Our laboratory moves small gel-wrapped samples about in a shallow water tank, and wires and tools disturb them. We need an untethered soft microrobot that walks on the tank's glass floor, driven only by the lamps and magnetic coils we already have.

1. Supply 200 a year. We run them ourselves and don't repair them: a technician takes a fresh one from a jar. All robots of one batch must work at the same lamp setting.
2. It lives under water, in 5 mM hydrochloric acid at room temperature.
3. Our coils give an even field of 11.5 to 16 mT, turning at 0.3 to 0.7 Hz in any upright plane. The robot must not fall over anywhere in that range.
4. Our white lamps, one below the tank and one above, give up to 192 mW/cm² steadily. The lower one can also flash at 4,800 mW/cm² for 10 s.
5. The samples suffer in strong light. Walking must need less than 50 mW/cm²; more is allowed while the robot holds a sample.
6. In 16 mT it should travel at 0.8, 1.3 and 1.5 mm/s at 0.3, 0.5 and 0.7 Hz. It must go forwards and backwards, and steer by the field alone.
7. It must close round a 3 mm alginate bead of 15 mg within 15 s, carry it along the floor and let it go on command.
8. For the microscope it must lie down on command, less than 2 mm high and within a 20 mm field of view.
9. Cost matters moderately: this is a middle-priced laboratory consumable.
10. The maker should be a small prototype shop with machining, printing, laser cutting and moulding, a wet-chemistry bench, and the usual suppliers of laboratory chemicals, plastics and metals.

## Design

**What light and field must do**

Light has to change the body's shape, and the field has to make it step. The hard cases are staying upright in 16 mT, getting a useful stride from a very small torque, and closing round the bead.

1. **The body is its own actuator.** Stiff legs on hinges would need pivots well under a millimetre and a separate light-driven muscle for each leg. I use one film of hydrogel: poly(N-isopropylacrylamide) with a bound spiropyran dye. In the acid bath the dye is charged and holds water. White light closes it, the lit face shrinks, and the limb curls toward the lamp. The gel is soft, 10 kPa, so small torques move it.

2. **A cross, not a strip.** A strip with two legs would walk, but its feet reach only 1.4 mm to each side of the middle. Two arms at right angles stand about 4.5 mm out on each side in the resting arch. Curled for walking, they hang just off the glass about 3 mm out, and touch it as the legs spread or the body tips. Every limb is 3 mm wide, narrowing to 2.8 mm at the tip. Along the top face a leg reaches about 8.5 mm from the crown and an arm about 7.6 mm. Spread out, the cross spans 17 mm, inside the 20 mm view. Halfway round a 3 mm bead is π × (1.5 + 0.275) = 5.6 mm at mid-film, so all four limbs can reach under it.

**Making the field bend the legs**

3. **Nickel wires all through the film.** One magnet at the crown would rock the body but leave the legs still, so there would be no stride. I spread 0.23 mg of magnetised nickel nanowires through the gel, all along the walking direction.
   - Total torque in 16 mT with the film flat, the most it can be: 0.0258 mm³ × 260 kA/m × 16 mT = 107 nN·m.
   - A leg's share is 23%: 18 nN·m at 11.5 mT and 25 nN·m at 16 mT.
   - The wires reverse only at 25 mT, above anything the coils give.
   - In the arms the wires lie across the limb, along its bending axis, so the field hardly bends them.

   Because the legs slope opposite ways, a level field opens both or closes both, and an upright field rocks the body. One turn of the field is one step.

4. **Film 0.55 mm thick.** With 25 nN·m spread along a 7 mm leg, the leg turns by ML/3EI = 25e-9 × 0.007 / (3 × 4.2e-10) = 0.14 rad, or 8°. I count on 7° each way. A 1.1 mm film would be eight times as stiff with twice the nickel, so it would swing only about 2°. It would also take about four times as long to give up its water, which spoils the 15 s grip.

**Standing up in dim light**

5. **It rests in an arch.** A film cast flat and punched is simpler to make and lies flat in the dark. But to turn a leg's tip 70° down over 8.5 mm it needs a strain difference of about 0.55/7 = 8% between its faces. I expect about 6% from 50 mW/cm², which would leave a flat film in a lower arch, its tips about 53° down, with no light in reserve. So I cast the film already arched: 4.95 mm high, 12.6 mm across the legs and 10.2 mm across the arms. About 4.5% more, from an estimated 36 mW/cm², brings it to its walking arch. The price is that only the upper lamp lays it flat.

6. **A doubly curved dome.** A lit face shrinks both ways, so each limb is cupped as well as bent. The top face lies on an oval dome whose width is 0.8 of its height, so the arms curl tighter than the legs. The inside corners have a 0.8 mm radius to spread the strain where limbs meet. The edges are square to the film, and the bare ends are the feet.

**Heavy enough to stay upright**

7. **Silica as ballast.** The cross is about 43.5 mm³. Plain gel with its nickel weighs only about 0.7 mg under water, or 7 µN. With the feet 4.7 mm from the middle, that holds 33 nN·m, while the field gives the body about 80 nN·m in the walking arch.
   - More nickel doesn't help: reaching the right weight takes over eight times as much, and the overturning torque grows with it.
   - Clear colloidal silica, 6.2% by weight, brings the gel to 1.046 g/cm³ and the cross to about 2.29 mg, or 22.4 µN. That holds 105 nN·m, and 88 when the feet are drawn together to 3.95 mm from the middle. With 3.8% it would hold only 77 and 65, and the field could overturn it.

   The price is paid in walking. At 16 mT the field takes about three quarters of the load off each foot in turn, and at 11.5 mT, with about 57 nN·m, about half. A full stride needs a foot unloaded, so the drag may shorten it. The legs also spread about 2° further than with 3.8%, which takes about 4 mW/cm² more light to correct. Each cross must weigh 2.2 to 2.35 mg under water.

**What each limb has to work with**

| Limb | Load | Available |
|---|---|---|
| Leg | 90 nN·m with the whole weight on its foot, 4 mm from the root | light: 10 kPa × 3 × 0.55² / 12 × 12% = 91 nN·m at 192 mW/cm², 151 in the flash, but only 34 at the 4.5% used for walking; field: 18 to 25. In walking light the film's own stiffness carries the rest, so the leg sags |
| Arm | about 16 nN·m with a quarter of the weight on its foot, 2.8 mm from the root | the same light, hardly any field |

There are no bearings, cables or seals. Water must pass freely through the surface.

**Making 200 a year**

- Gel cross: cast between two plain domes of clear polymethylpentene, milled and polished. A soft spacer with the cross cut out of it forms the edges, so neither dome needs a recess. Light cures the gel through both halves.
- Fill through the spacer at one foot and vent at the other three. Draw the needles out before the cure, so that no gate stub is left.
- Nickel nanowires, 200 nm × 9 µm: bought loose. A small magnet on the hollow side of the arch lines them up during the cure, and they gather into loose chains. I lay these out as 100 bundles of 0.08 × 0.8 mm midway in the film: 25 in each leg, 20 in each arm and 10 in the centre.

**From mix to tank**

1. Magnetise the wires and shake them into the mix.
2. Close the mould dry, fill it, and cure under the magnet.
3. Open it under water, wash the cross and soak it in the acid bath.
4. Weigh it under water and reject any outside the limits.
5. Trim the lamp on one cross of the batch until its legs span 9.8 to 10.5 mm, and mark the setting on the jars.
6. Store wet and dark. A worn cross is replaced whole.

**Check against the brief**

Nothing has been made yet, so most verdicts wait for the tank.

1. 200 a year: the process suits hand work at this number. One lamp setting per batch: to be tested.
2. Acid bath: the gel needs it. How long the fine nickel lasts in it is to be tested; if too briefly, the wires need an acid-proof coat.
3. Upright in 11.5 to 16 mT: not shown yet. At 16 mT the field gives the body 80 nN·m in the walking arch, and no more as the feet draw together. The lightest cross accepted, 2.2 mg or 21.6 µN, then holds 21.6 × 3.95 = 85 nN·m, and 21.6 × 3.75 = 81 at the narrowest span to which the lamp is trimmed. That last margin is thin, 1% on an estimated torque: the wires' moment has to be measured, and the least weight or span raised to suit.
4. Lamps: met. Steady light is at most 192 mW/cm² from either lamp, of 192, and the lower one's flash is the 4,800 for 10 s that it can give.
5. Walking light under 50 mW/cm²: not shown yet. The 36 estimated leaves out the legs' sag, and correcting that may take it past 50; the arch must then be cast more closed. It mustn't walk at 192, which closes the arch and lets it overturn.
6. Speed: to be tested. The span should swing by about 2.7 mm, which allows 0.81, 1.35 and 1.89 mm/s without slip. That leaves almost nothing for slip at 0.3 and 0.5 Hz, and the feet are only lightened, not lifted, so it may fall short there. If slip takes more than about 1% and 4%, the film must be made thinner to swing further. The body is alike fore and aft, and its wires should follow the field's plane; reversing and steering are to be tested.
7. Bead: to be tested. The 10 s flash should close the limbs until no gap exceeds 1.9 mm. That takes 13%, and 192 mW/cm² holds only 12%, so the wider gap has to be worked out. The closed robot must roll to carry the bead, which is unproven, and the ballast makes it harder to roll; the field's torque on the closed shape must be calculated against the loaded weight. Light from above opens it.
8. Lying down: about 17 mm across at most, of 20 mm, so the view is met. The height is estimated at 1.4 mm, to be tested. It rises again in the dark, and curls upward if the upper lamp isn't dimmed in time.
9. Cost: not costed; the dye, wires and hand work have to be priced.
10. Maker: milling and a wet bench suffice for the work, but the dye that binds to the gel and the wires are specialist goods, so their supply is to be tested. Question to the buyer: may the shop order these two from specialist makers, beyond its usual suppliers?

Other weak spots:

- The legs spread about 7° under the robot's weight when four limbs share it, and four times that if one leg took it all. In the walking arch the arms hang clear and two legs carry it, so they sag about 11° there, which takes roughly 20 mW/cm² more light to correct. Trimming the lamp corrects only the steady part.
- On a 9° slope it slides if friction is below tan 9° = 0.16.
- In air it weighs about 46 mg and can't carry itself, so it must be moved under water.
- The gel recipe is a starting point, and its stiffness and curl are still to be measured. Thick chains of wire may drift before the gel sets, so their alignment needs a look under the microscope.

design.py (build123d, millimetres) builds the pieces and their assembly, and ends with product, the parts list, where each made piece names the folder of its shop programs. Its other words: bodies: what moves as one, the first standing still; joins: how the copies of a body hold; order: each copy with the way it comes from, and how far; show: about six seconds of the product at work; in_place: wound, tied or threaded where it sits; limbs: a latch, tab or flap that bends as part of its piece; yearly: how many are made in a year; spec: the ratings, loads, sizes and flows of such a product; drives: what moves each axis; tools: tool points with their payload; balances: it walks, flies, swims or balances.

FILE: design.py
"""Light and magnetic soft microrobot: a cross of hydrogel film that curls toward light and walks under water in a turning field."""

from functools import cache

from build123d import *


# The cross. The walking legs lie along X, the stabilising arms along Y.
FILM = 0.55
WIDTH = 3.0  # of every limb
TIP_WIDTH = 2.8
TAPER_Z = 2.5  # a limb narrows below this height
ROOT_R = 0.8  # in the four inside corners
LEG_TIP_Z, LEG_TIP_BOW, LEG_TIP_R = 0.19, 0.02, 0.25  # the end's top edge: height, how convex, corner radius
ARM_TIP_Z, ARM_TIP_BOW, ARM_TIP_R = 0.12, 0.3, 0.55

# The arch. A lit face shrinks both ways, so the film lies on an oval dome and each limb is cupped.
HEIGHT = 4.95
ARCH = [(2.4, 0.35), (4.0, 1.2), (5.4, 2.7), (6.3, 4.7), (6.75, 6.0)]  # top face along a leg: x, drop below the crown
DOME_DEPTH = 6.6  # from the crown to the dome's axis
DOME_OVAL = 0.8  # width to height across the dome: the arms curl tighter than the legs
DOME_SECTIONS = 17
DOME_END = ARCH[-1][0]

# In its bath of 5 mM hydrochloric acid the dye is charged and holds water; light closes it, and the lit face shrinks.
# It is wet right through, so the feet slide on glass and no air clings to it.
COMPOUND = "spiropyran PNIPAM hydrogel"
POLYMER, SILICA = 0.09, 0.062  # by weight; clear colloidal silica is added to trim the weight under water
WATER = 1 - POLYMER - SILICA
GEL_DENSITY = 1e-3 / (WATER / 0.998 + POLYMER / 1.15 + SILICA / 2.2)  # g/mm3: 1.046 g/cm3
SUNK_MG = [2.2, 2.35]  # the weight of a cross under water: below 2.18 the field can overturn it, above 2.35 it walks slowly
GEL_KPA = 10  # Young's modulus, within 2
# How much more the lit face shrinks than the far one
STRAIN_LIT = 0.12  # in 192 mW/cm2, after 10 minutes; it curls a flat strip to a radius of 4.6
STRAIN_FLASH = 0.2  # after 10 s of 4,800 mW/cm2; it curls a flat strip into a ring
# The cast arch is already two thirds of the way up, so it walks in dimmer light than a flat film
STAND_LIGHT = 36  # mW/cm2 from below; the lamp is trimmed from here for each mix
STAND_SPAN = [9.8, 10.5]  # across the legs, once the arch has settled in that light

# The skeleton: 0.5% by weight of nickel wires, 200 nm x 9 um, magnetised, and lined up along the legs as the gel cures.
NICKEL_GRAMS = 0.00023
NICKEL_DENSITY, REMANENCE = 8.9e6, 260e3  # g/m3, A/m
LEG_SHARE = 0.23  # a leg has a quarter of the wires, and its curve costs a little of their moment
BUNDLE_D, BUNDLE_L = 0.08, 0.8
BUNDLE_PITCH = 1.25  # along the wires
ROW_PITCH = 0.5  # across the wires
STAGGER = 0.15  # rows are shifted to and fro along the wires
LEG_ROWS, ARM_ROWS = 5, 10
ALONG_LEG, ACROSS_WIDTH = 5, 2  # bundles in a row

# The limbs bend from their roots. Degrees from the cast arch; positive curls a limb under the body.
ROOT = 1.75  # from the middle, where the corner blends meet
LEG_ROOT_Z, ARM_ROOT_Z = 4.7, 4.55  # at the top face, which keeps its length
LEG_RANGE = [-47, 59]  # from level to the tip under the crown; level spans 16.3, where the film lies flat at 17
ARM_RANGE = [-56, 54]
LEG_STAND, ARM_STAND = 13, 18  # the walking arch, 10.2 x 7.4 x 5.6: the underside shrinks 4.5%. Level takes 10% on top
LEG_SWING = 7  # each way from the walking arch, in 16 mT
LEG_GRIP, ARM_GRIP = 35, 42  # at 13% the arms have closed under a bead of 3 and the legs leave no way out over 1.9

# What bends a limb, in N m
LIMB_MOMENT = GEL_KPA * 1e-6 * WIDTH * FILM**2 / 12  # for a strain of 1: light gives 91 nN m, and the flash 151
FIELD_MOMENT = NICKEL_GRAMS / NICKEL_DENSITY * REMANENCE * LEG_SHARE  # for 1 tesla: the field gives a leg 18 to 25 nN m
FIELD_LOW, FIELD_HIGH = 11.5e-3, 16e-3  # tesla


@cache
def dome():
    """The solid on which the top face of the film lies."""
    half = [(x, DOME_DEPTH - drop) for x, drop in ARCH]
    arch = Spline(*[(-x, r) for x, r in reversed(half)], (0, DOME_DEPTH), *half)
    with BuildPart() as body:
        for k in range(DOME_SECTIONS):
            x, radius, _ = arch @ (k / (DOME_SECTIONS - 1))
            with BuildSketch(Plane((x, 0, HEIGHT - DOME_DEPTH), x_dir=(0, 0, -1), z_dir=(1, 0, 0))):
                Ellipse(radius, DOME_OVAL * radius)
        loft()
    return body.part


@cache
def top_face():
    """The outline of the cross, laid on the dome."""
    top = HEIGHT + FILM
    with BuildPart() as outline:
        # A pair of legs with square ends, and a pair of arms with rounded ones
        for plane, tip_z, bow, radius in (Plane.YZ, LEG_TIP_Z, LEG_TIP_BOW, LEG_TIP_R), (Plane.XZ, ARM_TIP_Z, ARM_TIP_BOW, ARM_TIP_R):
            with BuildSketch(plane) as pair:
                with BuildLine():
                    side = Polyline((0, top), (WIDTH / 2, top), (WIDTH / 2, TAPER_Z))
                    taper = TangentArc(side @ 1, (TIP_WIDTH / 2, tip_z + bow), tangent=(0, -1))
                    TangentArc((0, tip_z), taper @ 1, tangent=(1, 0))
                    mirror(about=Plane.YZ)
                make_face()
                fillet(pair.vertices().group_by(Axis.Y)[0], radius)
            extrude(amount=DOME_END, both=True)
        # The centre, with a radius in each inside corner
        with BuildSketch(Plane.XY.offset(TAPER_Z)) as centre:
            Rectangle(2 * WIDTH, WIDTH)
            Rectangle(WIDTH, 2 * WIDTH)
            fillet(centre.vertices().sort_by_distance((0, 0, 0))[:4], ROOT_R)
        extrude(amount=top - TAPER_Z)
    return (dome().faces().sort_by(SortBy.AREA)[-1] & outline.part).face()


@cache
def line_over(pair, aside):
    """A line of the top face from tip to tip of the legs or of the arms, so far aside of their middle."""
    plane = {"legs": Plane.ZX, "arms": Plane.YZ}[pair]
    return (top_face() & Face(plane.offset(aside))).edge()


def bundle_under(line, run, lengthwise):
    """The place of a bundle midway in the film, so far along a line from its middle, with the line or square to it."""
    at = 0.5 + run / line.length
    normal = top_face().normal_at(line @ at)
    return Plane(line @ at - normal * FILM / 2, z_dir=line % at if lengthwise else normal.cross(line % at)).location


def spread(count, pitch):
    return [(k - (count - 1) / 2) * pitch for k in range(count)]


@cache
def skeleton():
    """All bundles follow the legs: they lie lengthwise in the legs and the centre, and crosswise in the arms."""
    across = spread(ACROSS_WIDTH, BUNDLE_PITCH)
    leg = [ROOT + BUNDLE_L + n * BUNDLE_PITCH for n in range(ALONG_LEG)]
    places = []
    for k, y in enumerate(spread(LEG_ROWS, ROW_PITCH)):
        places += [bundle_under(line_over("legs", y), run + STAGGER * (-1) ** k, True) for run in across + leg + [-run for run in leg]]
    for k in range(ARM_ROWS):
        run = ROOT + (k + 1) * ROW_PITCH
        places += [bundle_under(line_over("arms", x + STAGGER * (-1) ** k), way * run, False) for x in across for way in (1, -1)]
    return places


def make_nanowire_bundle():
    with BuildPart() as bundle:
        Cylinder(BUNDLE_D / 2, BUNDLE_L)
    return bundle.part


def make_gel_cross():
    """Centre, legs and arms are one film with edges square to its faces; the bare ends are the feet."""
    with BuildPart() as cross:
        thicken(top_face(), amount=-FILM)
        with Locations(*skeleton()):
            add(make_nanowire_bundle(), mode=Mode.SUBTRACT)
    return cross.part


if __name__ == "__main__":
    gel_cross, nanowire_bundle = make_gel_cross(), make_nanowire_bundle()
    assembly = Compound(children=[
        Location() * gel_cross,  # Gel cross-1
        *[place * nanowire_bundle for place in skeleton()],  # Nanowire bundle
    ])

BUNDLES = {f"Nanowire bundle-{n + 1}": place.position for n, place in enumerate(skeleton())}


def limb(name, out, root_z, swing):
    """What lies beyond a root, with its wires. The film bends all along; it is taken to turn at the root"""
    out, up = Vector(out), Vector(0, 0, 1)
    side = up.cross(out)
    corners = (out - side) * ROOT - up * FILM, out * DOME_END + side * ROOT + up * HEIGHT
    return {"name": name, "of": "Gel cross-1", "box": [list(map(min, *corners)), list(map(max, *corners))],
            "at": out * ROOT + up * root_z, "axis": side, "range": swing,
            "with": [copy for copy, middle in BUNDLES.items() if middle.dot(out) > ROOT]}


def pose(front, rear, arms, seconds):
    return {"move": {"front leg": front, "rear leg": rear, "near arm": arms, "far arm": arms}, "seconds": seconds}


def step(front, rear, seconds):
    """The field swings the legs about the arch that the light holds: 1 is fully closed and -1 fully spread."""
    return pose(LEG_STAND + front * LEG_SWING, LEG_STAND + rear * LEG_SWING, ARM_STAND, seconds)


def drive(joint, moving, field, speed):
    """Light bends every limb, and the field adds to it where the wires run lengthwise."""
    return {"joint": joint, "by": ["Gel cross-1", moving], "speed": speed,
            "rated": LIMB_MOMENT * STRAIN_LIT + field * FIELD_LOW, "peak": LIMB_MOMENT * STRAIN_FLASH + field * FIELD_HIGH}


LEGS = [limb("front leg", (1, 0, 0), LEG_ROOT_Z, LEG_RANGE), limb("rear leg", (-1, 0, 0), LEG_ROOT_Z, LEG_RANGE)]
ARMS = [limb("near arm", (0, -1, 0), ARM_ROOT_Z, ARM_RANGE), limb("far arm", (0, 1, 0), ARM_ROOT_Z, ARM_RANGE)]
STRIDE = [  # one turn of the field at 0.7 Hz
    step(0, -0.5, 0.35),  # the rear foot is lightened
    step(1, 1, 0.4),  # and drawn up: span 7.9
    step(-1, -1, 0.4),  # the front foot reaches out: span 10.6
    step(0, 0, 0.3),  # both are down: span 9.3
]

product = {
    "name": "Light and magnetic soft microrobot",
    "yearly": 200,
    "pieces": {
        "Gel cross": {"folder": "gel_cross", "material": "silicone", "compound": COMPOUND, "finish": "#dcd023 plastic"},
        "Nanowire bundle": {"bought": "nickel nanowires 200 nm x 9 um", "material": "nickel", "finish": "nickel", "grams": NICKEL_GRAMS / len(BUNDLES)},
    },
    "bodies": {"centre": ["Gel cross-1"]},
    "joins": [["Gel cross-1", copy, "overmould"] for copy in BUNDLES],
    "limbs": LEGS + ARMS,
    # Nothing electric is on board. Power and commands come from the tank's rig, which is left out:
    #   a field of 11.5 to 16 mT, under the 25 mT that reverses the wires, turning at 0.3 to 0.7 Hz in the plane of the legs;
    #   white light: from below STAND_LIGHT to stand and walk, 4,800 mW/cm2 to grip and 192 to stay closed;
    #   from above 48 to 192 to lie down or let go, dimmed once it lies level.
    # In 16 mT the wires give the body 91 nN m as cast and 80 in the walking arch. Its 22 uN under water, with the feet
    # 5.8 or 4.7 from the middle, hold 130 or 105: it leans from foot to foot, lightens each in turn and stays upright.
    # The arms steady it, and touch the floor as the legs spread. The span swings by about 2.7.
    # It is kept and moved under water: in air it can't carry itself, and it dries out.
    "drives": [
        # The stator is the rig's coils, and the speed is the stride's; light sets the arch about which a leg swings
        *[drive(leg["name"], leg["with"][0], FIELD_MOMENT, 40) for leg in LEGS],
        # The arm's own lit face is its actuator; it curls in step with the legs, and fastest in the flash
        *[drive(arm["name"], arm["name"], 0, 9) for arm in ARMS],
    ],
    "tools": [{"on": "Gel cross-1", "at": [0, 0, HEIGHT], "payload_kg": 1.5e-5}],  # an alginate bead of 3 mm
    # It walks: the field also rocks the whole body from foot to foot, steers it about Z and rolls it when it is curled.
    # In 16 mT it is designed for 0.8, 1.3 and 1.5 mm/s at 0.3, 0.5 and 0.7 Hz.
    "balances": True,
    "order": [{"put": list(BUNDLES)}, {"put": ["Gel cross-1"], "in_place": "poured", "from": [0, 0, 1], "travel": HEIGHT + FILM}],
    "show": [
        pose(LEG_RANGE[0], LEG_RANGE[0], ARM_RANGE[0], 0.7),  # light from above: it lies down
        pose(LEG_STAND, LEG_STAND, ARM_STAND, 0.9),  # light from below: it stands up
        *STRIDE, *STRIDE,
        pose(LEG_GRIP, LEG_GRIP, ARM_GRIP, 0.8),  # a flash from below: it closes round its cargo
        pose(0, 0, 0, 0.7),  # light from above: it lets go
    ],
    "spec": {"grams": 0.046, "size": [12.5, None, 5]},
}
